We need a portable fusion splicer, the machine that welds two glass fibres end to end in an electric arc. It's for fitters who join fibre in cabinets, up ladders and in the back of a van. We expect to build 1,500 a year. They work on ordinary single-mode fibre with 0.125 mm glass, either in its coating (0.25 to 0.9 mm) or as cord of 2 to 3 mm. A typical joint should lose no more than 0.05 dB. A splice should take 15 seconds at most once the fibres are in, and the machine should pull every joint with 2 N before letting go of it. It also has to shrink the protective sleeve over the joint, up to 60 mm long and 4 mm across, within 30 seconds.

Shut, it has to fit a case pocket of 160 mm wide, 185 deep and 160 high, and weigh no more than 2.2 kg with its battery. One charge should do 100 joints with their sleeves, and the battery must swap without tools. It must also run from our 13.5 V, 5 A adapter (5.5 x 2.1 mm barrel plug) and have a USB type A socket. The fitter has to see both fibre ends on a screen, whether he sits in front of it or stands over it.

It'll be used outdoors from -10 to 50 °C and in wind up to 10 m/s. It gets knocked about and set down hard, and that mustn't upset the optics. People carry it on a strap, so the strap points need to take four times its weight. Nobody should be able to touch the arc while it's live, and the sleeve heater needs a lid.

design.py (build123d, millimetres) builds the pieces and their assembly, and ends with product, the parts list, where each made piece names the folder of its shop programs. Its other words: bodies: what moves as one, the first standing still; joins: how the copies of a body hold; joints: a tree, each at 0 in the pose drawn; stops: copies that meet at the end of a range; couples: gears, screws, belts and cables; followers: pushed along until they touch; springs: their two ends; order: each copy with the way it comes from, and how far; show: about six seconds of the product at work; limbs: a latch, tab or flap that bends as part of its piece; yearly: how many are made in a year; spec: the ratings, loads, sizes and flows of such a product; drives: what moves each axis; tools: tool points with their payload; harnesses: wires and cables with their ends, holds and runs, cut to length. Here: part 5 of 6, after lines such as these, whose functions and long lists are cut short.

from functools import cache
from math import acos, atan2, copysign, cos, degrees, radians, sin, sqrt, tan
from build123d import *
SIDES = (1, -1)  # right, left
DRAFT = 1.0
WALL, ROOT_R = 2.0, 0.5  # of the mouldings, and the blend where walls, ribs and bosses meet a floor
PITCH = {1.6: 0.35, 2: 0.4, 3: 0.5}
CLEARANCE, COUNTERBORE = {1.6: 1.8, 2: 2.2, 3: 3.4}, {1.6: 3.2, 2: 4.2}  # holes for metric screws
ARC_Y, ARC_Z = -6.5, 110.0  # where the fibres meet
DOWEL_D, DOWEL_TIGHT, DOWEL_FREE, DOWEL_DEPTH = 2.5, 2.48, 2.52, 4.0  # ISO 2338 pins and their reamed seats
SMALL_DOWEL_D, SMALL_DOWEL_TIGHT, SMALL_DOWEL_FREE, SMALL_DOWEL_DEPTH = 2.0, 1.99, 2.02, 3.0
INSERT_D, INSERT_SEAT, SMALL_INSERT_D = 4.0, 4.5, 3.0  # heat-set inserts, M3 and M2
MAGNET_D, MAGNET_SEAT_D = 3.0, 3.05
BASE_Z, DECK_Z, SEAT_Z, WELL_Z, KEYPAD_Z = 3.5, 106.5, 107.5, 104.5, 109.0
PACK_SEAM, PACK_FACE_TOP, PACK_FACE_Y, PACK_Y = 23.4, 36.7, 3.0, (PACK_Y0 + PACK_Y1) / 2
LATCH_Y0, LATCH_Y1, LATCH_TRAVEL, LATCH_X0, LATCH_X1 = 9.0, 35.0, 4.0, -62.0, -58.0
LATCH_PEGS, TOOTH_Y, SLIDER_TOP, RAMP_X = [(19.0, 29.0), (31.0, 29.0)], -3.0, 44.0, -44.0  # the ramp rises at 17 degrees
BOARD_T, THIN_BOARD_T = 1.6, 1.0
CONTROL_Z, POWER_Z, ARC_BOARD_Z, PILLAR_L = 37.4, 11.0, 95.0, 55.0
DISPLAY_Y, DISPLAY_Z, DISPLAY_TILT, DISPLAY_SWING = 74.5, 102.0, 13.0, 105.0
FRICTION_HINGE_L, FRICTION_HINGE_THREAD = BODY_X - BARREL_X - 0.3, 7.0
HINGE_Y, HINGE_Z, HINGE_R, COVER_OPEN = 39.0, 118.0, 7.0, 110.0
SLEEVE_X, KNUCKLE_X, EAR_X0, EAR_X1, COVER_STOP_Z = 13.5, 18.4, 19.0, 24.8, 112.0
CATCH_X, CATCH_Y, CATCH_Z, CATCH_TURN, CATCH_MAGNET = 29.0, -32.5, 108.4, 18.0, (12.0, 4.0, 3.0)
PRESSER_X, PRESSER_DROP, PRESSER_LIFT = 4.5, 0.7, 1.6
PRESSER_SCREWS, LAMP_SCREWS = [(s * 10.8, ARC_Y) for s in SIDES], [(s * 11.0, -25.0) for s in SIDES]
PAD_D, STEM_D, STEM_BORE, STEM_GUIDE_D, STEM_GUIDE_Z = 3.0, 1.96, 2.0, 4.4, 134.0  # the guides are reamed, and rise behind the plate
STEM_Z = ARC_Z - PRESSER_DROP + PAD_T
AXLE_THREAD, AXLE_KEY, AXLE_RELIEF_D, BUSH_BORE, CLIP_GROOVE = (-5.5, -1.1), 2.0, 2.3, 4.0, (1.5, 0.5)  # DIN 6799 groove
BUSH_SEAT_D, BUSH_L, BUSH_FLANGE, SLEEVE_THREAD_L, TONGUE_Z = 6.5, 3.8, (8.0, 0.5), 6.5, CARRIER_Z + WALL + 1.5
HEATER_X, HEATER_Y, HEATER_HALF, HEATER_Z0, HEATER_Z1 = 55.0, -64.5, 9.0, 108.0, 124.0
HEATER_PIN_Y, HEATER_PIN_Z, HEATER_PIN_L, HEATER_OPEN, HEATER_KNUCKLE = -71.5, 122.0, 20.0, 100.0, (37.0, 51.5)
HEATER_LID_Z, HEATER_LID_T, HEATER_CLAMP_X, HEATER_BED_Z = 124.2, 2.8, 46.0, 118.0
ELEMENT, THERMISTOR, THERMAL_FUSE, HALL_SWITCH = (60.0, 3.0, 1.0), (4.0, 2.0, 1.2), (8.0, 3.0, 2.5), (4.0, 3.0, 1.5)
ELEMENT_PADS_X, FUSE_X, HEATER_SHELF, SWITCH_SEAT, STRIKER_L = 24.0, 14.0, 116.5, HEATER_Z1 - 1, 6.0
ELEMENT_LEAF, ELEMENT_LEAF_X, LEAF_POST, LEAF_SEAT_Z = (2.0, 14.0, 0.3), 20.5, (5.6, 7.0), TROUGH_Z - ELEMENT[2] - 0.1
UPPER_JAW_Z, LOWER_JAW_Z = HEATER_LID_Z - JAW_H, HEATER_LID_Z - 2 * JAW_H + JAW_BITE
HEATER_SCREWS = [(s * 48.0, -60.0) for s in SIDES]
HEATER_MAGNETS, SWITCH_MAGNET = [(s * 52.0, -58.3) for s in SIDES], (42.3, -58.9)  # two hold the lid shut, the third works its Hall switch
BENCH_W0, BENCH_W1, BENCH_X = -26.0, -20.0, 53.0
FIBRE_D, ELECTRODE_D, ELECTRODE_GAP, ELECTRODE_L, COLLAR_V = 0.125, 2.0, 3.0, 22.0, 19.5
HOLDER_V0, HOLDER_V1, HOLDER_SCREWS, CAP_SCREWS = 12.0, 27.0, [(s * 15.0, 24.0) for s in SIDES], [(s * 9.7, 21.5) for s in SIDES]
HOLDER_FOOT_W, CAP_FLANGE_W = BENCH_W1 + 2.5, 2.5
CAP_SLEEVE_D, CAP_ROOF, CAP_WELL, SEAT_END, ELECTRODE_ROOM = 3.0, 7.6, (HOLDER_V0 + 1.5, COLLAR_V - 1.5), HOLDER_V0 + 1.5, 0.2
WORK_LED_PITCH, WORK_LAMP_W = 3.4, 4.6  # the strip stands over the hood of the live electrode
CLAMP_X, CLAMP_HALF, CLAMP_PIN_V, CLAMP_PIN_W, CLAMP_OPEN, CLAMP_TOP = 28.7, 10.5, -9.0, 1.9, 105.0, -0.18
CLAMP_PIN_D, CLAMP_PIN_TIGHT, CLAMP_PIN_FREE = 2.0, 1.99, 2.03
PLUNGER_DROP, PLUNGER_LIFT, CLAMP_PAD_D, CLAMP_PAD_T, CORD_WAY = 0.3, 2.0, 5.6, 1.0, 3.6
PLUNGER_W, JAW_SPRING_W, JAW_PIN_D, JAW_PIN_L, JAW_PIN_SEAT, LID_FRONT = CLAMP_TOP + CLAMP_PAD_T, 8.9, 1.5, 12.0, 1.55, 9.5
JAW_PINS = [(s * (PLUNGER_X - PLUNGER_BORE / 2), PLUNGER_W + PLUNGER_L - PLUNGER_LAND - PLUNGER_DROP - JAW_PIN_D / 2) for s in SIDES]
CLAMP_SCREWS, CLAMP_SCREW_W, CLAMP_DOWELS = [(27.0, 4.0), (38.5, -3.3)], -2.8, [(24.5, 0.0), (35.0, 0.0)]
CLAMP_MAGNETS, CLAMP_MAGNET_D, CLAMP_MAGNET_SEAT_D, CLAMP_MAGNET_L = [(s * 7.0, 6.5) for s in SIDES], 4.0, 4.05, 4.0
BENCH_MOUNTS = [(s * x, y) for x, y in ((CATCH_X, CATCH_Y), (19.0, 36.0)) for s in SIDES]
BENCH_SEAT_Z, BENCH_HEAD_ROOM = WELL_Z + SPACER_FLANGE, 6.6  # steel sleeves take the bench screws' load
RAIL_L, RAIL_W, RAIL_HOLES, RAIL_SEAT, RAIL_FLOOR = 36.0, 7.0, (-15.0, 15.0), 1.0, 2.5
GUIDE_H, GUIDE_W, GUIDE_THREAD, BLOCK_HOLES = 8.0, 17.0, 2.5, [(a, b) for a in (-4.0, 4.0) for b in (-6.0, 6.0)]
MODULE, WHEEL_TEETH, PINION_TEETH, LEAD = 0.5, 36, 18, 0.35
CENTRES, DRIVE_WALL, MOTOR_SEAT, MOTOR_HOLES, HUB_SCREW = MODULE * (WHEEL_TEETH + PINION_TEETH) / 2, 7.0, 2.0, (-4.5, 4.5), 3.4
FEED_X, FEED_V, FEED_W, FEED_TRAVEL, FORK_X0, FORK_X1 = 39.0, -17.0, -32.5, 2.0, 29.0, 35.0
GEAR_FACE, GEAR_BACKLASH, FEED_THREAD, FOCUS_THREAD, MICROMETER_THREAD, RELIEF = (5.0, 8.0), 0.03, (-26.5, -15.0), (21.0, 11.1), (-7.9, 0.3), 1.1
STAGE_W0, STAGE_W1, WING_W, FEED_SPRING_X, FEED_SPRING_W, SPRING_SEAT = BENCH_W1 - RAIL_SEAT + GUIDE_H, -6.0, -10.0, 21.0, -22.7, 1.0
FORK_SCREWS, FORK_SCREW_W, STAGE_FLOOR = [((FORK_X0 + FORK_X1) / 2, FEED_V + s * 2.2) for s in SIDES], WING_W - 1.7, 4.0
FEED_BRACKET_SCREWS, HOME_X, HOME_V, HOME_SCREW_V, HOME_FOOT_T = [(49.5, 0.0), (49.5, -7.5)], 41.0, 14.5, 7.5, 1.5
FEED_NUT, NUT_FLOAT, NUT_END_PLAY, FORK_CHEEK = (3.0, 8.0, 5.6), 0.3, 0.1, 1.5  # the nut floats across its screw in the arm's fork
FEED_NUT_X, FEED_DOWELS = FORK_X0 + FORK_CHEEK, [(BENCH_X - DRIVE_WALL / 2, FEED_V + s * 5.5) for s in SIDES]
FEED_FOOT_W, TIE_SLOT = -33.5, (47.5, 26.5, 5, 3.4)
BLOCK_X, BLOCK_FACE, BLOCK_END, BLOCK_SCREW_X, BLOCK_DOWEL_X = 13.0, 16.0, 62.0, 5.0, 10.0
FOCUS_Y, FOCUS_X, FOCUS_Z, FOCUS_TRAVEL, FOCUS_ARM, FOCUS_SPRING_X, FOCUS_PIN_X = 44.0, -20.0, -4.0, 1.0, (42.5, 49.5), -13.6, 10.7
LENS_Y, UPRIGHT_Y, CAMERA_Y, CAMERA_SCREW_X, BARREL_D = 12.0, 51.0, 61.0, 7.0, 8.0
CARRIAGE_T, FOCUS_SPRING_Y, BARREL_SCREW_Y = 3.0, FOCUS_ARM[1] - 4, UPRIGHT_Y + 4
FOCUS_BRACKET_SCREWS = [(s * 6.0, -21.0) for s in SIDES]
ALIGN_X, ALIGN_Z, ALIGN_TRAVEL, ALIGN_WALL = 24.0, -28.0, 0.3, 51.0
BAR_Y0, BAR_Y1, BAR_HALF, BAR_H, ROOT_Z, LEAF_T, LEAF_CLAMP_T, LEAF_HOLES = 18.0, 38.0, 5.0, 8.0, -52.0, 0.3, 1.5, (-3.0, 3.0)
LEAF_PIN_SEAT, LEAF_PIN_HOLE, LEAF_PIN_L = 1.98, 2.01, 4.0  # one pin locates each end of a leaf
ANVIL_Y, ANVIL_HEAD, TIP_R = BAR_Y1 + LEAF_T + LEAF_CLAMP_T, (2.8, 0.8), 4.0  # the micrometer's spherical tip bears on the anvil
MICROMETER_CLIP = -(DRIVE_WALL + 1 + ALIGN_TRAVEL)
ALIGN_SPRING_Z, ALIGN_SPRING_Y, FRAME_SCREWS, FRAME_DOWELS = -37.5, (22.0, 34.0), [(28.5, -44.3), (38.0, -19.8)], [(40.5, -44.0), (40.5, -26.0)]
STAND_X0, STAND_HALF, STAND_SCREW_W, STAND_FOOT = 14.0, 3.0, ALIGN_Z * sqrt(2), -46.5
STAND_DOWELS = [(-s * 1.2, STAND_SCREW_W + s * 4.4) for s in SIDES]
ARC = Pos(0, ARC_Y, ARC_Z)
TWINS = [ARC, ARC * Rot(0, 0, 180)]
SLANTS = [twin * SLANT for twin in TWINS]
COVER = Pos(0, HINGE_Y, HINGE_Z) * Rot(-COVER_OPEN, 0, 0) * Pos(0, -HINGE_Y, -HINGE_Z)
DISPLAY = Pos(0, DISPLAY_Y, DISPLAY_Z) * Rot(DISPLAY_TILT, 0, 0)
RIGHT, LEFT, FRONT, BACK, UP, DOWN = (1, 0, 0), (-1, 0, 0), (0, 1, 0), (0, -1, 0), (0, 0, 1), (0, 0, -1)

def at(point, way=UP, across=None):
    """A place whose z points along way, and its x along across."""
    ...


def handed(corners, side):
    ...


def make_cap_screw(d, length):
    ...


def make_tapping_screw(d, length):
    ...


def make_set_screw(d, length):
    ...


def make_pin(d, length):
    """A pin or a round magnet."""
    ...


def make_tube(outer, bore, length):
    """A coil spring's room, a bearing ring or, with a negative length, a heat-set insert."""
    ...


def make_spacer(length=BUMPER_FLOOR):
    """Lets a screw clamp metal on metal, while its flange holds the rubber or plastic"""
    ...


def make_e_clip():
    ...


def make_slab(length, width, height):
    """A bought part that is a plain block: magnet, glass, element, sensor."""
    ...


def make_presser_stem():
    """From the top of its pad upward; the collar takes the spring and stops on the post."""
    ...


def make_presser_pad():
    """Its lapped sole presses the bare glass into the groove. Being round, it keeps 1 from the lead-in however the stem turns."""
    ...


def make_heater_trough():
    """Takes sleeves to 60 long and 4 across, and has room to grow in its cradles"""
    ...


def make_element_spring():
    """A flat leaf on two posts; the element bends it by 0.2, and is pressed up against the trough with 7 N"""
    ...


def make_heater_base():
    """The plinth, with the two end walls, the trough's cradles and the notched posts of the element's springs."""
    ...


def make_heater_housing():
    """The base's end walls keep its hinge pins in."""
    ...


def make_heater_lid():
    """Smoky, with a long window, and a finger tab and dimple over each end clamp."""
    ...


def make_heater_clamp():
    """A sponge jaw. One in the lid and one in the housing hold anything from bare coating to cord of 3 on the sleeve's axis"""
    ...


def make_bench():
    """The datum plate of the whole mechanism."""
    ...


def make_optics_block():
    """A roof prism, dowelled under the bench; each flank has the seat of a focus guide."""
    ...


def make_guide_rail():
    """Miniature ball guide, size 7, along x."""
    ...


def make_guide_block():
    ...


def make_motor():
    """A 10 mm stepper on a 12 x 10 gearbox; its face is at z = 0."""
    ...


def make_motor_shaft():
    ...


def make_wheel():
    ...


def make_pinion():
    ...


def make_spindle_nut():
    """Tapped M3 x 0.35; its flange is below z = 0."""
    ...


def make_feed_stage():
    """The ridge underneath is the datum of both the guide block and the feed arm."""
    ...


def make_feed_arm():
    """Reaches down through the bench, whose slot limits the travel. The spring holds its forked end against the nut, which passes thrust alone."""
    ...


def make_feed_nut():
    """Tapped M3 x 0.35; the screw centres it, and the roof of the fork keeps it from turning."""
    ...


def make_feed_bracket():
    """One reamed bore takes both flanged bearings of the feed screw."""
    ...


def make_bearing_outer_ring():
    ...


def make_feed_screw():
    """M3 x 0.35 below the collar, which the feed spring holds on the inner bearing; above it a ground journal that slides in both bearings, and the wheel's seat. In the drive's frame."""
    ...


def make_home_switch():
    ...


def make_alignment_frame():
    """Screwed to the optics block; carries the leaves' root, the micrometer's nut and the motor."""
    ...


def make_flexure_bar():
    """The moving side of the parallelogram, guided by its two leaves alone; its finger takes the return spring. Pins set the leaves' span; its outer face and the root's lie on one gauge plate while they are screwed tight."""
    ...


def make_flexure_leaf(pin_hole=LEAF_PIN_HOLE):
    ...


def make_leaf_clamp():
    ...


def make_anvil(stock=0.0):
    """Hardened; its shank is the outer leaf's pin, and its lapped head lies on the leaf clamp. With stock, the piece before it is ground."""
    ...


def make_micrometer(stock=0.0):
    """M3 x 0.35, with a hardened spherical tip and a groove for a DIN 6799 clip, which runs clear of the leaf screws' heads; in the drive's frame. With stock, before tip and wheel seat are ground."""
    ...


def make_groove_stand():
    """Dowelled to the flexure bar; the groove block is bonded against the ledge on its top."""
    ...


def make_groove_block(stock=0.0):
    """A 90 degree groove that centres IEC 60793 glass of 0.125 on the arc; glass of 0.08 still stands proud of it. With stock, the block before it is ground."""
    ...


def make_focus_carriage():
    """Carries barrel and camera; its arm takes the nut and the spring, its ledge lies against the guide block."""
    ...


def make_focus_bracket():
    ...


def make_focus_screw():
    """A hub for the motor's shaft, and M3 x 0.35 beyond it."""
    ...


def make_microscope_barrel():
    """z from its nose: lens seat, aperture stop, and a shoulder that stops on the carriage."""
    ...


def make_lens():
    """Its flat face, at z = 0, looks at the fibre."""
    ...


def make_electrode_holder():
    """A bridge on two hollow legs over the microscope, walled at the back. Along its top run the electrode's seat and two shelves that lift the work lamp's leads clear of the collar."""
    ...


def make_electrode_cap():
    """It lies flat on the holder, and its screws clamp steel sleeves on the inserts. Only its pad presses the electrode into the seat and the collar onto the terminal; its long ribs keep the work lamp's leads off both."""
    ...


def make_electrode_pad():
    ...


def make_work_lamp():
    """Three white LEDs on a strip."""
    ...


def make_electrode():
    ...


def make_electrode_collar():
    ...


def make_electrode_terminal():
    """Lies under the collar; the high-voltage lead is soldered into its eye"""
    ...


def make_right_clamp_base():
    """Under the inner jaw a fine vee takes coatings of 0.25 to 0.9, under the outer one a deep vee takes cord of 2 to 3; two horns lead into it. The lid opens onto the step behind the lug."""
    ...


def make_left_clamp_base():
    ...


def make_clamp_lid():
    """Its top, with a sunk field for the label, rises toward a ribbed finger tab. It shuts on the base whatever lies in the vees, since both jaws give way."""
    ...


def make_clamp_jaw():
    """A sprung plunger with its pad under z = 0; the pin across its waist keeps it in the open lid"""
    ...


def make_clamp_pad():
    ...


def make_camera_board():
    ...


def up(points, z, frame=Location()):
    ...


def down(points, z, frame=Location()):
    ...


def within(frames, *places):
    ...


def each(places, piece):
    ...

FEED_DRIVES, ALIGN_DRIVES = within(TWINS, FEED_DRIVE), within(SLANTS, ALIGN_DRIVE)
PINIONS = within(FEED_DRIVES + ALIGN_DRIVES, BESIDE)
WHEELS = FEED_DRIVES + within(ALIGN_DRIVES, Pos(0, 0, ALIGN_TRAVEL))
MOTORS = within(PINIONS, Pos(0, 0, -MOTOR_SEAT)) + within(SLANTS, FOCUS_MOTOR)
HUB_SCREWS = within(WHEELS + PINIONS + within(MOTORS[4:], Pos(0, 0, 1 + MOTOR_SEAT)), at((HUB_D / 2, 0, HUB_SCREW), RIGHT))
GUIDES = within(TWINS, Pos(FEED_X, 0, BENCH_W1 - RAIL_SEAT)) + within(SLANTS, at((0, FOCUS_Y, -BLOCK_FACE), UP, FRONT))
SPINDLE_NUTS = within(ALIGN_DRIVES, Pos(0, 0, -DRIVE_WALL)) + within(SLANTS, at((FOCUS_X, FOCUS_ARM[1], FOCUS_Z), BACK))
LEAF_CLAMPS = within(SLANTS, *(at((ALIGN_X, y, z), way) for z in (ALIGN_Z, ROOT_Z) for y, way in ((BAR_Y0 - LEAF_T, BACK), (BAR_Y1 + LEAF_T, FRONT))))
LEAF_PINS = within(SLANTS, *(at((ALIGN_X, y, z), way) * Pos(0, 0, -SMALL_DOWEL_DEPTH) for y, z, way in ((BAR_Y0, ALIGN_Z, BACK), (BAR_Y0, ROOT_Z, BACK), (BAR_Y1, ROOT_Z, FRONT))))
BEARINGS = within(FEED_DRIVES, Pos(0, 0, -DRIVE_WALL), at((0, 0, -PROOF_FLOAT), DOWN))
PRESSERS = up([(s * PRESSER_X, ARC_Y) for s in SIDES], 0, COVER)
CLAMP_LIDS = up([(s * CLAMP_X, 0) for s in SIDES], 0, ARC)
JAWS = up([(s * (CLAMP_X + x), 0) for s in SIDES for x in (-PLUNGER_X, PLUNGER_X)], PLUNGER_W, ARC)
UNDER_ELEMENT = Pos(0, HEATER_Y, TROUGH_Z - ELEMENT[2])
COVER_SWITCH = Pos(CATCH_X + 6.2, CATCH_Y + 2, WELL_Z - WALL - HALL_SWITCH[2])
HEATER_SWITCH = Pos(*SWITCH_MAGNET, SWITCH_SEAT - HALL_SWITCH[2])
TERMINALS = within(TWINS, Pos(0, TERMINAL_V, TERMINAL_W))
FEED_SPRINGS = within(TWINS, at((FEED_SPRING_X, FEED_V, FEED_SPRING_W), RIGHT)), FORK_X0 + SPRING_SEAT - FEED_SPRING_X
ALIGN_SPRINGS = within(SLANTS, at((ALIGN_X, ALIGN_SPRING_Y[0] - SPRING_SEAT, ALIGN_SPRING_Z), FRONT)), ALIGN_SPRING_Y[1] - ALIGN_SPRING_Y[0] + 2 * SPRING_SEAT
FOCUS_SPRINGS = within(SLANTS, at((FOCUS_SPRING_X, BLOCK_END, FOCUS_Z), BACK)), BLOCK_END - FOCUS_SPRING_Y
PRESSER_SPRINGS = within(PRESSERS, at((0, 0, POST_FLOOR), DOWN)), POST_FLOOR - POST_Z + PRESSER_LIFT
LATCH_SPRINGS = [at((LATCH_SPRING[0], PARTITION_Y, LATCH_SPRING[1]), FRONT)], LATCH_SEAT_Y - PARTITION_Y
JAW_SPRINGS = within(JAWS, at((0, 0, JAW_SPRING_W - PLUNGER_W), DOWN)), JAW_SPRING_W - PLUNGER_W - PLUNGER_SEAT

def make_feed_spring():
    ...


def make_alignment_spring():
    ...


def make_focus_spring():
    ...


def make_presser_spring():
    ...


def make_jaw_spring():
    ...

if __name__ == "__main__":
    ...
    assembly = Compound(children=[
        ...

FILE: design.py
        *each(down(PRESSER_SCREWS, TONGUE_Z, COVER), make_tube(SMALL_INSERT_D, 2, -4)),  # Cover insert

        *each(within(PRESSERS, Pos(0, 0, STEM_Z)), make_presser_stem()),  # Presser stem
        *each(within(PRESSERS, Pos(0, 0, ARC_Z - PRESSER_DROP)), make_presser_pad()),  # Presser pad
        *each(within(PRESSERS, Pos(0, 0, STEM_GUIDE_Z) * Rot(0, 0, 90)), make_e_clip()),  # Presser clip
        *each(PRESSER_SPRINGS[0], make_presser_spring()),  # Presser spring
        *each([COVER * Pos(s * CATCH_X, CATCH_Y, CATCH_Z) * Rot(0, 0, s * CATCH_TURN) for s in SIDES], make_slab(*CATCH_MAGNET)),  # Cover magnet
        COVER_SWITCH * make_slab(*HALL_SWITCH),  # Cover switch-1
        Location() * make_heater_base(),  # Heater base-1
        Location() * make_heater_housing(),  # Heater housing-1
        Location() * make_heater_lid(),  # Heater lid-1
        Location() * make_heater_trough(),  # Heater trough-1
        UNDER_ELEMENT * make_slab(*ELEMENT),  # Heating element-1
        *each(up([(s * ELEMENT_LEAF_X, HEATER_Y) for s in SIDES], LEAF_SEAT_Z), make_element_spring()),  # Element spring
        UNDER_ELEMENT * Pos(0, 0, -THERMISTOR[2]) * make_slab(*THERMISTOR),  # Thermistor-1
        UNDER_ELEMENT * Pos(FUSE_X, 0, -THERMAL_FUSE[2]) * make_slab(*THERMAL_FUSE),  # Thermal fuse-1
        HEATER_SWITCH * make_slab(*HALL_SWITCH),  # Heater switch-1
        *each([Pos(s * HEATER_CLAMP_X, HEATER_Y, z) for z in (UPPER_JAW_Z, LOWER_JAW_Z) for s in SIDES], make_heater_clamp()),  # Heater clamp
        *each([at((s * (HEATER_X - HEATER_PIN_L), HEATER_PIN_Y, HEATER_PIN_Z), (s, 0, 0)) for s in SIDES], make_pin(1.5, HEATER_PIN_L)),  # Heater pin
        *each(up([*HEATER_MAGNETS, SWITCH_MAGNET], HEATER_LID_Z), make_pin(MAGNET_D, 1)),  # Heater magnet
        *each(up(HEATER_MAGNETS, HEATER_Z1 - STRIKER_L), make_pin(MAGNET_D, STRIKER_L)),  # Heater striker
        *each(down(HEATER_SCREWS, DECK_Z - WALL), make_tapping_screw(2.2, 9.5)),  # Heater screw
        ARC * make_bench(),  # Bench-1
        *each(up(BENCH_MOUNTS, BENCH_SEAT_Z), make_spacer(BENCH_SEAT_Z - ARC_Z - BENCH_W1)),  # Bench spacer
        *each(up(BENCH_MOUNTS, BENCH_SEAT_Z), make_cap_screw(3, 20)),  # Bench screw
        ARC * make_optics_block(),  # Optics block-1
        *each(within(TWINS, Pos(BLOCK_SCREW_X, 0, BENCH_W1)), make_cap_screw(3, 12)),  # Block screw
        *each(within(TWINS, Pos(BLOCK_DOWEL_X, 0, BENCH_W0 - DOWEL_DEPTH)), make_pin(DOWEL_D, 6)),  # Block dowel
        *each(GUIDES, make_guide_rail()),  # Guide rail
        *each(GUIDES, make_guide_block()),  # Guide block
        *each(within(GUIDES, *up([(x, 0) for x in RAIL_HOLES], RAIL_FLOOR)), make_cap_screw(2, 6)),  # Rail screw
        *each(MOTORS[:2], make_motor()),  # Feed motor
        *each(MOTORS[:2], make_motor_shaft()),  # Feed motor shaft
        *each(MOTORS[2:], make_motor()),  # Motor
        *each(MOTORS[2:], make_motor_shaft()),  # Motor shaft
        *each(within(MOTORS, *up([(x, 0) for x in MOTOR_HOLES], MOTOR_SEAT)), make_cap_screw(1.6, 4)),  # Motor screw
        *each(WHEELS, make_wheel()),  # Wheel
        *each(PINIONS, make_pinion()),  # Pinion
        *each(HUB_SCREWS, make_set_screw(1.6, 2.5)),  # Hub screw
        *each(SPINDLE_NUTS, make_spindle_nut()),  # Spindle nut
        *each(TWINS, make_feed_stage()),  # Feed stage
        *each(within(GUIDES[:2], *up(BLOCK_HOLES, GUIDE_H + STAGE_FLOOR)), make_cap_screw(2, 6)),  # Stage screw
        *each(within(TWINS, *up(CLAMP_DOWELS, STAGE_W1 - DOWEL_DEPTH)), make_pin(DOWEL_D, 6)),  # Stage dowel
        *each(TWINS, make_feed_arm()),  # Feed arm
        *each(TWINS, make_feed_nut()),  # Feed nut
        *each(within(TWINS, *up(FORK_SCREWS, FORK_SCREW_W)), make_cap_screw(1.6, 5)),  # Feed arm screw
        *each(TWINS, make_feed_bracket()),  # Feed bracket
        *each(within(TWINS, *up(FEED_DOWELS, BENCH_W0 - SMALL_DOWEL_DEPTH)), make_pin(SMALL_DOWEL_D, 6)),  # Feed dowel
        *each(within(TWINS, *down(FEED_BRACKET_SCREWS, FEED_FOOT_W)), make_cap_screw(3, 12)),  # Feed bracket screw
        *each(BEARINGS, make_bearing_outer_ring()),  # Bearing outer ring
        *each(BEARINGS, make_tube(4.3, 3, 3)),  # Bearing inner ring
        *each(FEED_DRIVES, make_feed_screw()),  # Feed screw
        *each(FEED_SPRINGS[0], make_feed_spring()),  # Feed spring
        *each(within(TWINS, Pos(HOME_X, HOME_V, BENCH_W1)), make_home_switch()),  # Home switch
        *each(within(TWINS, Pos(HOME_X, HOME_V + HOME_SCREW_V, BENCH_W1 + HOME_FOOT_T)), make_cap_screw(2, 5)),  # Home switch screw
        *each(SLANTS, make_alignment_frame()),  # Alignment frame
        *each(within(SLANTS, *(at((ALIGN_X - BAR_HALF - 0.5, y, z), RIGHT) for y, z in FRAME_SCREWS)), make_cap_screw(3, 10)),  # Frame screw
        *each(within(SLANTS, *(at((BLOCK_X - DOWEL_DEPTH, y, z), RIGHT) for y, z in FRAME_DOWELS)), make_pin(DOWEL_D, 6)),  # Frame dowel
        *each(SLANTS, make_flexure_bar()),  # Flexure bar
        *each(within(SLANTS, *(at((ALIGN_X, y, (ALIGN_Z + ROOT_Z) / 2), way) for y, way in ((BAR_Y0, BACK), (BAR_Y1, FRONT)))), make_flexure_leaf()),  # Flexure leaf
        *each(LEAF_CLAMPS, make_leaf_clamp()),  # Leaf clamp
        *each(LEAF_PINS, make_pin(SMALL_DOWEL_D, LEAF_PIN_L)),  # Leaf pin
        *each(within(SLANTS, at((ALIGN_X, ANVIL_Y, ALIGN_Z), FRONT)), make_anvil()),  # Anvil
        *each(within(LEAF_CLAMPS, *up([(x, 0) for x in LEAF_HOLES], LEAF_CLAMP_T)), make_cap_screw(1.6, 5)),  # Leaf screw
        *each(ALIGN_SPRINGS[0], make_alignment_spring()),  # Alignment spring
        *each(ALIGN_DRIVES, make_micrometer()),  # Micrometer
        *each(within(ALIGN_DRIVES, Pos(0, 0, MICROMETER_CLIP - 0.4)), make_e_clip()),  # Micrometer clip
        *each(TWINS, make_groove_stand()),  # Groove stand
        *each(within(TWINS, at((ALIGN_X + BAR_HALF, 0, STAND_SCREW_W), RIGHT)), make_cap_screw(3, 14)),  # Stand screw
        *each(within(TWINS, *(at((ALIGN_X - BAR_HALF + SMALL_DOWEL_DEPTH, v, w), LEFT) for v, w in STAND_DOWELS)), make_pin(SMALL_DOWEL_D, 6)),  # Stand dowel
        *each(TWINS, make_groove_block()),  # Groove block
        *each(SLANTS, make_focus_carriage()),  # Focus carriage
        *each(within(GUIDES[2:], *up(BLOCK_HOLES, GUIDE_H + CARRIAGE_T)), make_cap_screw(2, 5)),  # Carriage screw
        *each(within(SLANTS, Pos(FOCUS_PIN_X, FOCUS_Y, -BLOCK_FACE - DOWEL_DEPTH)), make_pin(DOWEL_D, 14)),  # Focus stop pin
        *each(SLANTS, make_focus_bracket()),  # Focus bracket
        *each(within(SLANTS, *(at((x, BLOCK_END + MOTOR_SEAT, z), FRONT) for x, z in FOCUS_BRACKET_SCREWS)), make_cap_screw(3, 8)),  # Focus bracket screw
        *each(within(MOTORS[4:], Pos(0, 0, MOTOR_SEAT)), make_focus_screw()),  # Focus screw
        *each(FOCUS_SPRINGS[0], make_focus_spring()),  # Focus spring
        *each(within(FOCUS_SPRINGS[0], Pos(0, 0, -MOTOR_SEAT)), make_pin(DOWEL_D, 6)),  # Bracket dowel
        *each(within(SLANTS, at((0, LENS_Y, 0), FRONT)), make_microscope_barrel()),  # Microscope barrel
        *each(within(SLANTS, at((0, LENS_Y + 1, 0), FRONT)), make_lens()),  # Lens
        *each(within(SLANTS, Pos(0, BARREL_SCREW_Y, BARREL_D / 2 + 2.98)), make_set_screw(2, 3)),  # Barrel screw
        *each(within(SLANTS, at((0, CAMERA_Y, 0), FRONT)), make_camera_board()),  # Camera board
        *each(within(SLANTS, *(at((s * CAMERA_SCREW_X, CAMERA_Y + BOARD_T, 0), FRONT) for s in SIDES)), make_cap_screw(1.6, 5)),  # Camera screw
        *each(TWINS, make_electrode_holder()),  # Electrode holder
        *each(within(TWINS, *up(HOLDER_SCREWS, HOLDER_FOOT_W)), make_cap_screw(2, 6)),  # Holder screw
        *each(within(TWINS, *up(CAP_SCREWS, 0)), make_tube(SMALL_INSERT_D, 2, -3)),  # Holder insert
        *each(TERMINALS, make_electrode_terminal()),  # Electrode terminal
        *each(within(TWINS, at((0, ELECTRODE_GAP / 2, 0), FRONT)), make_electrode()),  # Electrode
        *each(within(TWINS, at((0, COLLAR_V, 0), FRONT)), make_electrode_collar()),  # Electrode collar
        *each(TWINS, make_electrode_cap()),  # Electrode cap
        *each(within(TWINS, Pos(0, sum(CAP_WELL) / 2)), make_electrode_pad()),  # Electrode pad
        *each(within(TWINS, *up(CAP_SCREWS, 0)), make_tube(CAP_SLEEVE_D, CLEARANCE[2], CAP_FLANGE_W)),  # Cap sleeve
        *each(within(TWINS, *up(CAP_SCREWS, CAP_FLANGE_W)), make_cap_screw(2, 6)),  # Electrode cap screw
        *each(within(TWINS, at((0, HOLDER_V0, 0), BACK) * Rot(-DRAFT, 0, 0) * Pos(0, WORK_LAMP_W)), make_work_lamp()),  # Work lamp
        ARC * make_right_clamp_base(),  # Right clamp base-1
        ARC * make_left_clamp_base(),  # Left clamp base-1
        *each(up(CLAMP_SCREWS + handed(CLAMP_SCREWS, -1), CLAMP_SCREW_W, ARC), make_cap_screw(2, 8)),  # Clamp screw
        *each(CLAMP_LIDS, make_clamp_lid()),  # Clamp lid
        *each(JAWS, make_clamp_jaw()),  # Clamp jaw
        *each(within(JAWS, Pos(0, 0, -CLAMP_PAD_T)), make_clamp_pad()),  # Clamp pad
        *each(JAW_SPRINGS[0], make_jaw_spring()),  # Jaw spring
        *each([lid * at((x, LID_FRONT, w), BACK) for s, lid in zip(SIDES, CLAMP_LIDS) for x, w in JAW_PINS[::-s]], make_pin(JAW_PIN_D, JAW_PIN_L)),  # Jaw pin
        *each(within(CLAMP_LIDS, at((-10, CLAMP_PIN_V, CLAMP_PIN_W), RIGHT)), make_pin(CLAMP_PIN_D, 20)),  # Clamp pin
        *each(within(CLAMP_LIDS, *up(CLAMP_MAGNETS, CLAMP_TOP - CLAMP_MAGNET_L)), make_pin(CLAMP_MAGNET_D, CLAMP_MAGNET_L)),  # Base magnet
        *each(within(CLAMP_LIDS, *up(CLAMP_MAGNETS, CLAMP_TOP + 0.1)), make_pin(CLAMP_MAGNET_D, CLAMP_MAGNET_L)),  # Lid magnet
    ])


# ---------------------------------------------------------------- Product


def copies(name, first, last=None):
    return [f"{name}-{n}" for n in range(first, (last or first) + 1)]


def unit(k, name, count=1):
    """The copies of a piece in the k-th of the units that each have so many."""
    return copies(name, k * count + 1, (k + 1) * count)


def point(frame, place=(0, 0, 0)):
    return [round(v, 4) for v in (frame * Pos(*place)).position]


def heading(frame, way=UP):
    return [round(v, 6) for v in (frame * Pos(*way)).position - frame.position]


def put(names, way=None, travel=40):
    names = [names] if isinstance(names, str) else names
    return {"put": names, "from": list(way), "travel": travel} if way else {"put": names}


def group(name, *steps):
    return {"group": name, "steps": list(steps)}


def made(material, finish, *names, **more):
    return {name: {"folder": name.lower().replace(" ", "_"), "material": material, "finish": finish, **more} for name in names}


def bought(kind, *names, **more):
    return {name: {"bought": kind, **more} for name in names}


def thread(d, start, end, male=False, pitch=None):
    return {"male": male, "d": d, "pitch": pitch or PITCH[d], "from": list(start), "to": list(end)}


def joint(name, kind, on, place, axis, **more):
    return {"name": name, "type": kind, "on": on, "moves": name, "at": list(place), "axis": list(axis), **more}


def stop(name, value, one, other):
    return {"joint": name, "at": value, "between": [one, other]}


def spring(name, k, springs, fixed, moving):
    places, length = springs
    return {"copy": f"{name}-{k + 1}", "from": [fixed, point(places[k])], "to": [moving, point(places[k], (0, 0, length))]}


BLACK, GLOSS, RUBBER, RED, DARK = "#2e2d2b plastic", "#1c1c1c plastic", "#302f2c rubber", "#e8706f anodised", "#262626 anodised"
BLOCK_THREADS = [thread(2, (x, y, GUIDE_H), (x, y, GUIDE_H - GUIDE_THREAD)) for x, y in BLOCK_HOLES]
MOTOR_THREADS = [thread(1.6, (x, 0, 0), (x, 0, -2.6)) for x in MOTOR_HOLES]
MOTOR, FEED_MOTOR = "geared stepper motor 10 mm 50:1 5 V 0.25 A 20 N mm", "geared stepper motor 10 mm 5:1 5 V 0.25 A 2 N mm"
GUIDE, FRICTION_HINGE = "miniature linear ball guide 7 mm", "friction torque hinge 0.2 N m with 105 degree stops, hexagon head"

pieces = {
    **made("PC-ABS", BLACK, "Display back", "Display bezel"),
    **made("PC-ABS V0", BLACK, "Base", "Deck", "Rear lamp holder", "Front lamp holder", "Presser plate"),
    **made("PC-ABS V0", BLACK, "Wind cover", inside=GLOSS),
    **made("PC-ABS", BLACK, "Latch button", set=True),
    **made("acetal (POM)", BLACK, "Latch slider"),
    **made("PC-ABS V0", BLACK, "Battery tray", "Battery lid"),
    **made("rubber EPDM", RUBBER, "Lower bumper", "Upper bumper", "Port flap", "Clamp pad", "Electrode pad"),
    **made("PC", "#a8acab plastic", "Light pipe"),  # frosted
    **made("foam", RUBBER, "LCD pad"),
    **made("foam", RUBBER, "Heater clamp"),  # soft silicone sponge
    **made("silicone", RUBBER, "Right keypad", "Left keypad"),
    **made("aluminium 5052-H32", RED, "Rear shell", "Front shell"),
    **made("aluminium 5052-H32", "#262626 paint", "Heater trough"),  # a baked PTFE coat
    **made("zinc", "nickel", "Strap lug"),
    **made("aluminium 5052-H32", "aluminium", "Chassis plate", "Port plate"),
    **made("aluminium 6061-T6", "aluminium", "Feed bracket", "Feed arm", "Alignment frame", "Flexure bar"),
    **made("aluminium 6061-T6", DARK, "Bench", "Optics block", "Feed stage", "Focus carriage", "Microscope barrel", "Hinge bracket", "Right clamp base", "Left clamp base", "Clamp lid", "Presser stem"),
    **made("aluminium 6061-T6", "#96653c anodised", "Groove stand"),
    **made("aluminium 6061-T6", DARK, "Hinge sleeve", threads=[thread(3, (s * SLEEVE_X, HINGE_Y, HINGE_Z), (s * (SLEEVE_X - SLEEVE_THREAD_L), HINGE_Y, HINGE_Z)) for s in SIDES]),
    **made("stainless steel 304", "stainless steel", "Strap ring", "Leaf clamp", "Focus bracket", "Display arm"),
    **made("stainless steel 303", "stainless steel", "Cover axle", threads=[thread(3, *((0, 0, z) for z in AXLE_THREAD), True)]),
    **made("stainless steel 303", "stainless steel", "Feed screw", threads=[thread(3, *((0, 0, z) for z in FEED_THREAD), True, LEAD)]),
    **made("stainless steel 303", "stainless steel", "Focus screw", threads=[thread(3, *((0, 0, z) for z in FOCUS_THREAD), True, LEAD)]),
    **made("stainless steel 440C", "stainless steel", "Anvil"),
    **made("stainless steel 420", "stainless steel", "Micrometer", threads=[thread(3, *((0, 0, z) for z in MICROMETER_THREAD), True, LEAD)]),
    **made("stainless spring steel 301", "stainless steel", "Flexure leaf", "Element spring", flexible=True),
    **made("stainless steel 304", "stainless steel", "Feed spring", "Alignment spring", "Focus spring", "Presser spring", "Latch spring", "Jaw spring", "Eject spring"),  # coils of hard-drawn wire, drawn as the tubes that they fill
    **made("brass C360", "brass", "Wheel", "Pinion", "Clamp jaw"),
    **made("brass C360", "brass", "Spindle nut", threads=[thread(3, (0, 0, -1), (0, 0, DRIVE_WALL), pitch=LEAD)]),
    **made("brass C360", "brass", "Feed nut", threads=[thread(3, (FEED_NUT_X, FEED_V, FEED_W), (FEED_NUT_X + FEED_NUT[0], FEED_V, FEED_W), pitch=LEAD)]),
    **made("brass C260", "brass", "Electrode terminal", "Electrode collar"),
    **made("phosphor bronze", "bronze", "Hinge bush"),
    **made("tungsten", "steel", "Electrode"),
    **made("nickel alloy 200", "stainless steel", "Bridge strip", "End strip"),
    **made("ceramic ZrO2", "#4f78b8 plastic", "Groove block"),
    **made("ceramic ZrO2", GLOSS, "Presser pad"),
    **made("PPS-GF40", BLACK, "Electrode holder", "Electrode cap"),
    **made("PPS-GF40", "#3c3d40 plastic", "Heater base", "Heater housing"),
    **made("PPSU", "#47484c plastic", "Heater lid"),
    **made("PBT-GF30 V0", BLACK, "Bobbin", "Potting cup"),
    **made("cast epoxy", GLOSS, "Potting"),
    **made("copper winding", "copper", "Primary winding", "Secondary winding"),  # the turns of a section are drawn as one body
    **made("FR4", "green plastic", "Control board", "Power board", "Arc board", "Right key board", "Left key board", "Camera board", "Display board", "Protection board"),
    **bought("ISO4762 M3x6", "Bottom screw", "Hinge screw"),
    **bought("ISO4762 M3x8", "Upper case screw", "Lower case screw", "Ear screw", "Focus bracket screw", finish="stainless steel"),
    **bought("ISO4762 M3x10", "Frame screw", "Port frame screw", finish="stainless steel"),
    **bought("ISO4762 M3x12", "Block screw", "Feed bracket screw"),
    **bought("ISO4762 M2x4", "Display board screw"),
    **bought("ISO4762 M2x5", "Home switch screw", "Carriage screw", "USB screw", finish="blackened steel"),
    **bought("ISO4762 M2x6", "Rail screw", "Stage screw", "Holder screw", "Electrode cap screw", finish="blackened steel"),
    **bought("ISO4762 M2x8", "Presser screw", "Clamp screw", finish="stainless steel"),
    **bought("ISO4762 M3x14", "Stand screw"),
    **bought("ISO4762 M1.6x4", "Motor screw"),
    **bought("ISO4762 M1.6x5", "Feed arm screw", "Leaf screw", "Camera screw"),
    **bought("ISO7380 M3x6", "Strap screw", "Control board screw", finish="stainless steel"),
    **bought("ISO4762 M3x20", "Bench screw", finish="blackened steel"),
    **bought("ISO10642 M2x4", "Port plate screw"),
    **bought("ISO4026 M1.6x2.5", "Hub screw"),
    **bought("ISO4026 M2x3", "Barrel screw"),
    **bought("TAPPING 2.2x6.5", "Key board screw", "Display screw", "Power board screw"),
    **bought("TAPPING 2.2x9.5", "Heater screw"),
    **bought("TAPPING 2.9x8", "Arc board screw"),
    **bought("TAPPING 2.9x9.5", "Lamp holder screw", finish="stainless steel"),
    **bought("INSERT M3x4", "Case insert", "Pillar insert"),
    **bought("INSERT M2x4", "Cover insert"),
    **bought("INSERT M2x3", "Holder insert", "Display insert"),
    **bought("CLINCH M3", "Tab nut", "Chassis nut", "Strap nut", "Port nut"),
    **bought("flanged spacer sleeve 3.2 x 4.5 x 2.5", "Upper spacer", "Lower spacer", "Ear spacer", "Port spacer", finish="blackened steel", material="steel", grams=0.2),
    **bought("flanged spacer sleeve 3.2 x 4.5 x 15", "Bench spacer", finish="blackened steel", material="steel", grams=1),
    **bought("spacer sleeve 2.2 x 3 x 2.5", "Cap sleeve", finish="blackened steel", material="steel", grams=0.06),
    **bought("ISO2338 1.5x20", "Heater pin"),
    **bought("ISO2338 1.5x12", "Jaw pin"),
    **bought("ISO2338 2x4", "Leaf pin"),
    **bought("ISO2338 2x6", "Stand dowel", "Feed dowel"),
    **bought("ISO2338 2x20", "Clamp pin"),
    **bought("ISO2338 2.5x6", "Block dowel", "Stage dowel", "Frame dowel", "Bracket dowel"),
    **bought("ISO2338 2.5x14", "Focus stop pin"),
    **bought("DIN6799 1.5", "Presser clip", "Micrometer clip"),
    **bought("flanged ball bearing F683ZZ 3 x 7 x 3", "Bearing outer ring", "Bearing inner ring", finish="steel", material="steel", grams=0.25),
    **bought("MAGNET 4x4", "Base magnet", "Lid magnet"),
    **bought("MAGNET 3x1", "Heater magnet"),
    **bought("MAGNET 3x6", "Heater striker"),  # the same pole up as the magnets in the lid
    **bought("JACK 5.5x2.1", "DC socket"),
    **bought("panel nut M8 x 1", "Socket nut", finish="nickel", material="brass", grams=0.6, threads=[thread(8, (0, 0, 0), (0, 0, 2), pitch=1)]),
    **bought("LED 3", "Imaging lamp", finish="clear"),
    **bought("lithium-ion cell 18650 3.7 V 2.6 Ah", "Cell", finish="blue plastic", material="steel", grams=46),  # nickel-plated can
    **bought("block magnet NdFeB 12 x 4 x 3", "Cover magnet", finish="nickel", material="steel", grams=1.1),
    **bought("aluminium hexagon pillar M3 x 55, male-female", "Pillar", finish="aluminium", material="aluminium", grams=3.9, threads=[thread(3, (0, 0, 0), (0, 0, 7)), thread(3, (0, 0, PILLAR_L), (0, 0, PILLAR_L + 5), True)]),
    **bought(GUIDE, "Guide rail", finish="steel", material="steel", grams=8),
    **bought(GUIDE, "Guide block", finish="steel", material="steel", grams=10, threads=BLOCK_THREADS),
    **bought(FEED_MOTOR, "Feed motor", finish="steel", material="steel", grams=9, threads=MOTOR_THREADS),
    **bought(FEED_MOTOR, "Feed motor shaft", finish="steel", material="steel", grams=0.8),
    **bought(MOTOR, "Motor", finish="steel", material="steel", grams=9, threads=MOTOR_THREADS),
    **bought(MOTOR, "Motor shaft", finish="steel", material="steel", grams=0.8),
    **bought(FRICTION_HINGE, "Friction hinge case", finish="zinc steel", material="steel", grams=10, threads=[thread(3, (0, 0, FRICTION_HINGE_L), (0, 0, FRICTION_HINGE_L - FRICTION_HINGE_THREAD))]),
    **bought(FRICTION_HINGE, "Friction hinge shaft", finish="steel", material="steel", grams=3),
    **bought("TFT LCD module 5 inch 800 x 480, 3.3 V 1.2 W", "LCD", finish=GLOSS, material="glass", grams=62),
    **bought("knurled terminal pin 0.8 x 8, tinned", "Bobbin pin", finish="nickel", material="phosphor bronze", grams=0.03),
    **bought("ferrite core half EE19, gapped to AL 40 nH", "Ferrite core", finish=BLACK, material="ferrite", grams=2.5),
    **bought("achromatic lens 6 mm, f 11", "Lens", finish="clear", material="glass", grams=0.2),  # a cemented doublet drawn as one glass
    **bought("touch glass 5 inch", "Touch glass", finish="clear", material="glass", grams=21),
    **bought("USB 2.0 type A panel socket", "USB socket", finish="steel", material="steel", grams=4),
    **bought("spring contact block 4-way 5 A", "Battery contacts", finish=BLACK, material="PBT-GF30", grams=4),
    **bought("ceramic heating element 12 V 30 W", "Heating element", finish="white plastic", material="ceramic", grams=0.7),
    **bought("NTC thermistor 100k 300 C", "Thermistor", finish="clear", material="glass", grams=0.1),
    **bought("thermal fuse 250 C 5 A", "Thermal fuse", finish="white plastic", material="ceramic", grams=0.3),
    **bought("unipolar Hall switch 3.3 V", "Cover switch", "Heater switch", finish=BLACK, material="PBT-GF30", grams=0.1),
    **bought("slotted optical switch 3.3 V", "Home switch", finish=BLACK, material="PC", grams=0.4),
    **bought("oval cable grommet for a 12 x 22 hole in 1 mm sheet", "Grommet", finish=RUBBER, material="rubber", grams=0.4),
    **bought("adhesive cable tie mount 12.5 x 12.5", "Tie mount", finish="white plastic", material="PA6", grams=0.25),
    **bought("adhesive flat cable clip 7 mm", "Flat cable clip", finish="white plastic", material="PA6", grams=0.3),
    **bought("white LED strip 3 V 0.2 W", "Work lamp", finish="#f4f2d4 plastic", material="PC", grams=0.1),
}

bodies = {
    "frame": ["Base-1"],
    "wind cover": ["Wind cover-1", "Hinge sleeve-1", "Rear lamp holder-1", "Front lamp holder-1", "Presser plate-1", *(c for name in ("Cover axle", "Imaging lamp", "Lamp holder screw", "Presser screw", "Cover insert", "Cover magnet", "Presser spring") for c in copies(name, 1, 2))],
    "display": ["Display back-1", "Display bezel-1", "LCD-1", "LCD pad-1", "LCD pad-2", "Touch glass-1", "Display board-1", *copies("Display insert", 1, 2), *copies("Display board screw", 1, 2), *copies("Display screw", 1, 8), *copies("Display arm", 1, 2), *copies("Friction hinge shaft", 1, 2)],
    "heater lid": ["Heater lid-1", *copies("Heater clamp", 1, 2), *copies("Heater magnet", 1, 3)],
    "battery latch": ["Latch slider-1", "Latch button-1"],
    "battery": ["Battery tray-1", "Battery lid-1", "Protection board-1", *copies("Cell", 1, 6), *copies("Bridge strip", 1, 2), *copies("End strip", 1, 2)],
}
joints = [
    joint("wind cover", "hinge", "frame", (0, HINGE_Y, HINGE_Z), RIGHT, range=[0, COVER_OPEN]),  # rests open past centre, and magnets hold it shut
    joint("display", "hinge", "frame", point(DISPLAY), RIGHT, range=[-DISPLAY_TILT, DISPLAY_SWING - DISPLAY_TILT], holds_by=["Friction hinge case-1", "Friction hinge shaft-1"]),
    joint("heater lid", "hinge", "frame", (0, HEATER_PIN_Y, HEATER_PIN_Z), RIGHT, range=[0, HEATER_OPEN]),
    joint("battery latch", "slide", "frame", (LATCH_X0, *LATCH_PEGS[0]), BACK, range=[0, LATCH_TRAVEL]),
    joint("battery", "slide", "frame", (0, PACK_Y, PACK_SEAM), LEFT, range=[0, 130], comes_out=True, after={"battery latch": LATCH_TRAVEL}),
]
stops = [
    stop("wind cover", 0, "Wind cover-1", "Hinge bracket-1"),
    stop("wind cover", COVER_OPEN, "Wind cover-1", "Deck-1"),
    stop("display", -DISPLAY_TILT, "Display back-1", "Lower bumper-1"),
    *(stop("display", DISPLAY_SWING - DISPLAY_TILT, f"Friction hinge shaft-{n}", f"Friction hinge case-{n}") for n in (1, 2)),
    stop("heater lid", 0, "Heater lid-1", "Heater housing-1"),
    stop("heater lid", HEATER_OPEN, "Heater lid-1", "Heater housing-1"),
    stop("battery latch", 0, "Latch button-1", "Base-1"),
    stop("battery latch", LATCH_TRAVEL, "Latch slider-1", "Base-1"),
    stop("battery", 0, "Battery tray-1", "Base-1"),
]

# Cover axles, set screws and the other screws of the mechanism go in with removable thread locker
joins = [
    *([c, "Deck-1", "press"] for c in copies("Case insert", 1, 8) + copies("Pillar insert", 1, 4) + copies("Friction hinge case", 1, 2)),  # the inserts are set hot, and all are knurled
    *([c, "Chassis plate-1", "press"] for c in copies("Tab nut", 1, 6) + copies("Chassis nut", 1, 4)),  # clinched, as are the strap and port nuts
    *([c, "Rear shell-1", "press"] for c in copies("Strap nut", 1, 4)),
    ["Port flap-1", "Rear shell-1", "snap"],
    ["Port nut-1", "Port plate-1", "press"],
    *([c, "Chassis plate-1", "snap"] for c in copies("Grommet", 1, 2)),
    *([c, sheet, "glue"] for k, sheet in enumerate(("Chassis plate-1", "Rear shell-1")) for c in unit(k, "Tie mount", 2)),
    ["Tie mount-5", "Bench-1", "glue"],
    ["Latch button-1", "Latch slider-1", "stake"],
    ["Eject spring-1", "Base-1", "glue"],  # by its end coil; the other end only bears on the pack, which leaves it
    ["Battery lid-1", "Battery tray-1", "weld"],  # ultrasonic; the ridge that melts in the seam is not drawn
    *([strip, c, "weld"] for strip, first, last in (("Bridge strip-1", 1, 4), ("Bridge strip-2", 3, 6), ("End strip-1", 5, 6), ("End strip-2", 1, 2)) for c in copies("Cell", first, last)),  # spot welds
    *([c, other, "glue"] for c in ["Primary winding-1", "Secondary winding-1", *copies("Ferrite core", 1, 2)] for other in ("Bobbin-1", "Potting-1")),
    ["Potting-1", "Bobbin-1", "glue"], ["Potting-1", "Potting cup-1", "glue"],
    *([c, other, how] for c in copies("Bobbin pin", 1, 5) for other, how in (("Bobbin-1", "press"), ("Arc board-1", "solder"))),
    *([winding, c, "solder"] for winding, first, last in (("Primary winding-1", 1, 3), ("Secondary winding-1", 4, 5)) for c in copies("Bobbin pin", first, last)),
    *([c, "Display back-1", "press"] for c in copies("Display insert", 1, 2)),  # set hot
    ["Touch glass-1", "Display bezel-1", "glue"], ["LCD pad-1", "LCD-1", "glue"], ["LCD pad-2", "LCD-1", "glue"],
    ["Light pipe-1", "Right keypad-1", "press"], ["Light pipe-2", "Left keypad-1", "press"],
    ["Imaging lamp-1", "Front lamp holder-1", "glue"],
    ["Imaging lamp-2", "Rear lamp holder-1", "glue"],
    ["Cover switch-1", "Deck-1", "glue"], ["Flat cable clip-1", "Deck-1", "glue"],
    ["Heater switch-1", "Heater housing-1", "glue"],
    *([c, "Heater lid-1", "glue"] for c in copies("Heater magnet", 1, 3)),
    ["Heater trough-1", "Heating element-1", "glue"],  # a soft, heat-conducting silicone that lets the trough grow
    *([c, "Heating element-1", "glue"] for c in ("Thermistor-1", "Thermal fuse-1")),  # ceramic cement
]
couples, followers, drives = [], [], []
springs = [spring("Latch spring", 0, LATCH_SPRINGS, "frame", "battery latch")]
optics_steps, align_steps, barrel_steps, feed_steps, electrode_steps, clamp_steps = [], [], [], [], [], []
MICROMETER_TURN = 360 * ALIGN_TRAVEL / LEAD
PROOF_PULL, FEED_FORCE, ALIGN_TORQUE = 2, 10, 35  # N, N, N mm
FEED_SPEED = 1.5  # mm/s: 860 steps of 1.75 micron a second; the overlap is fed in half steps
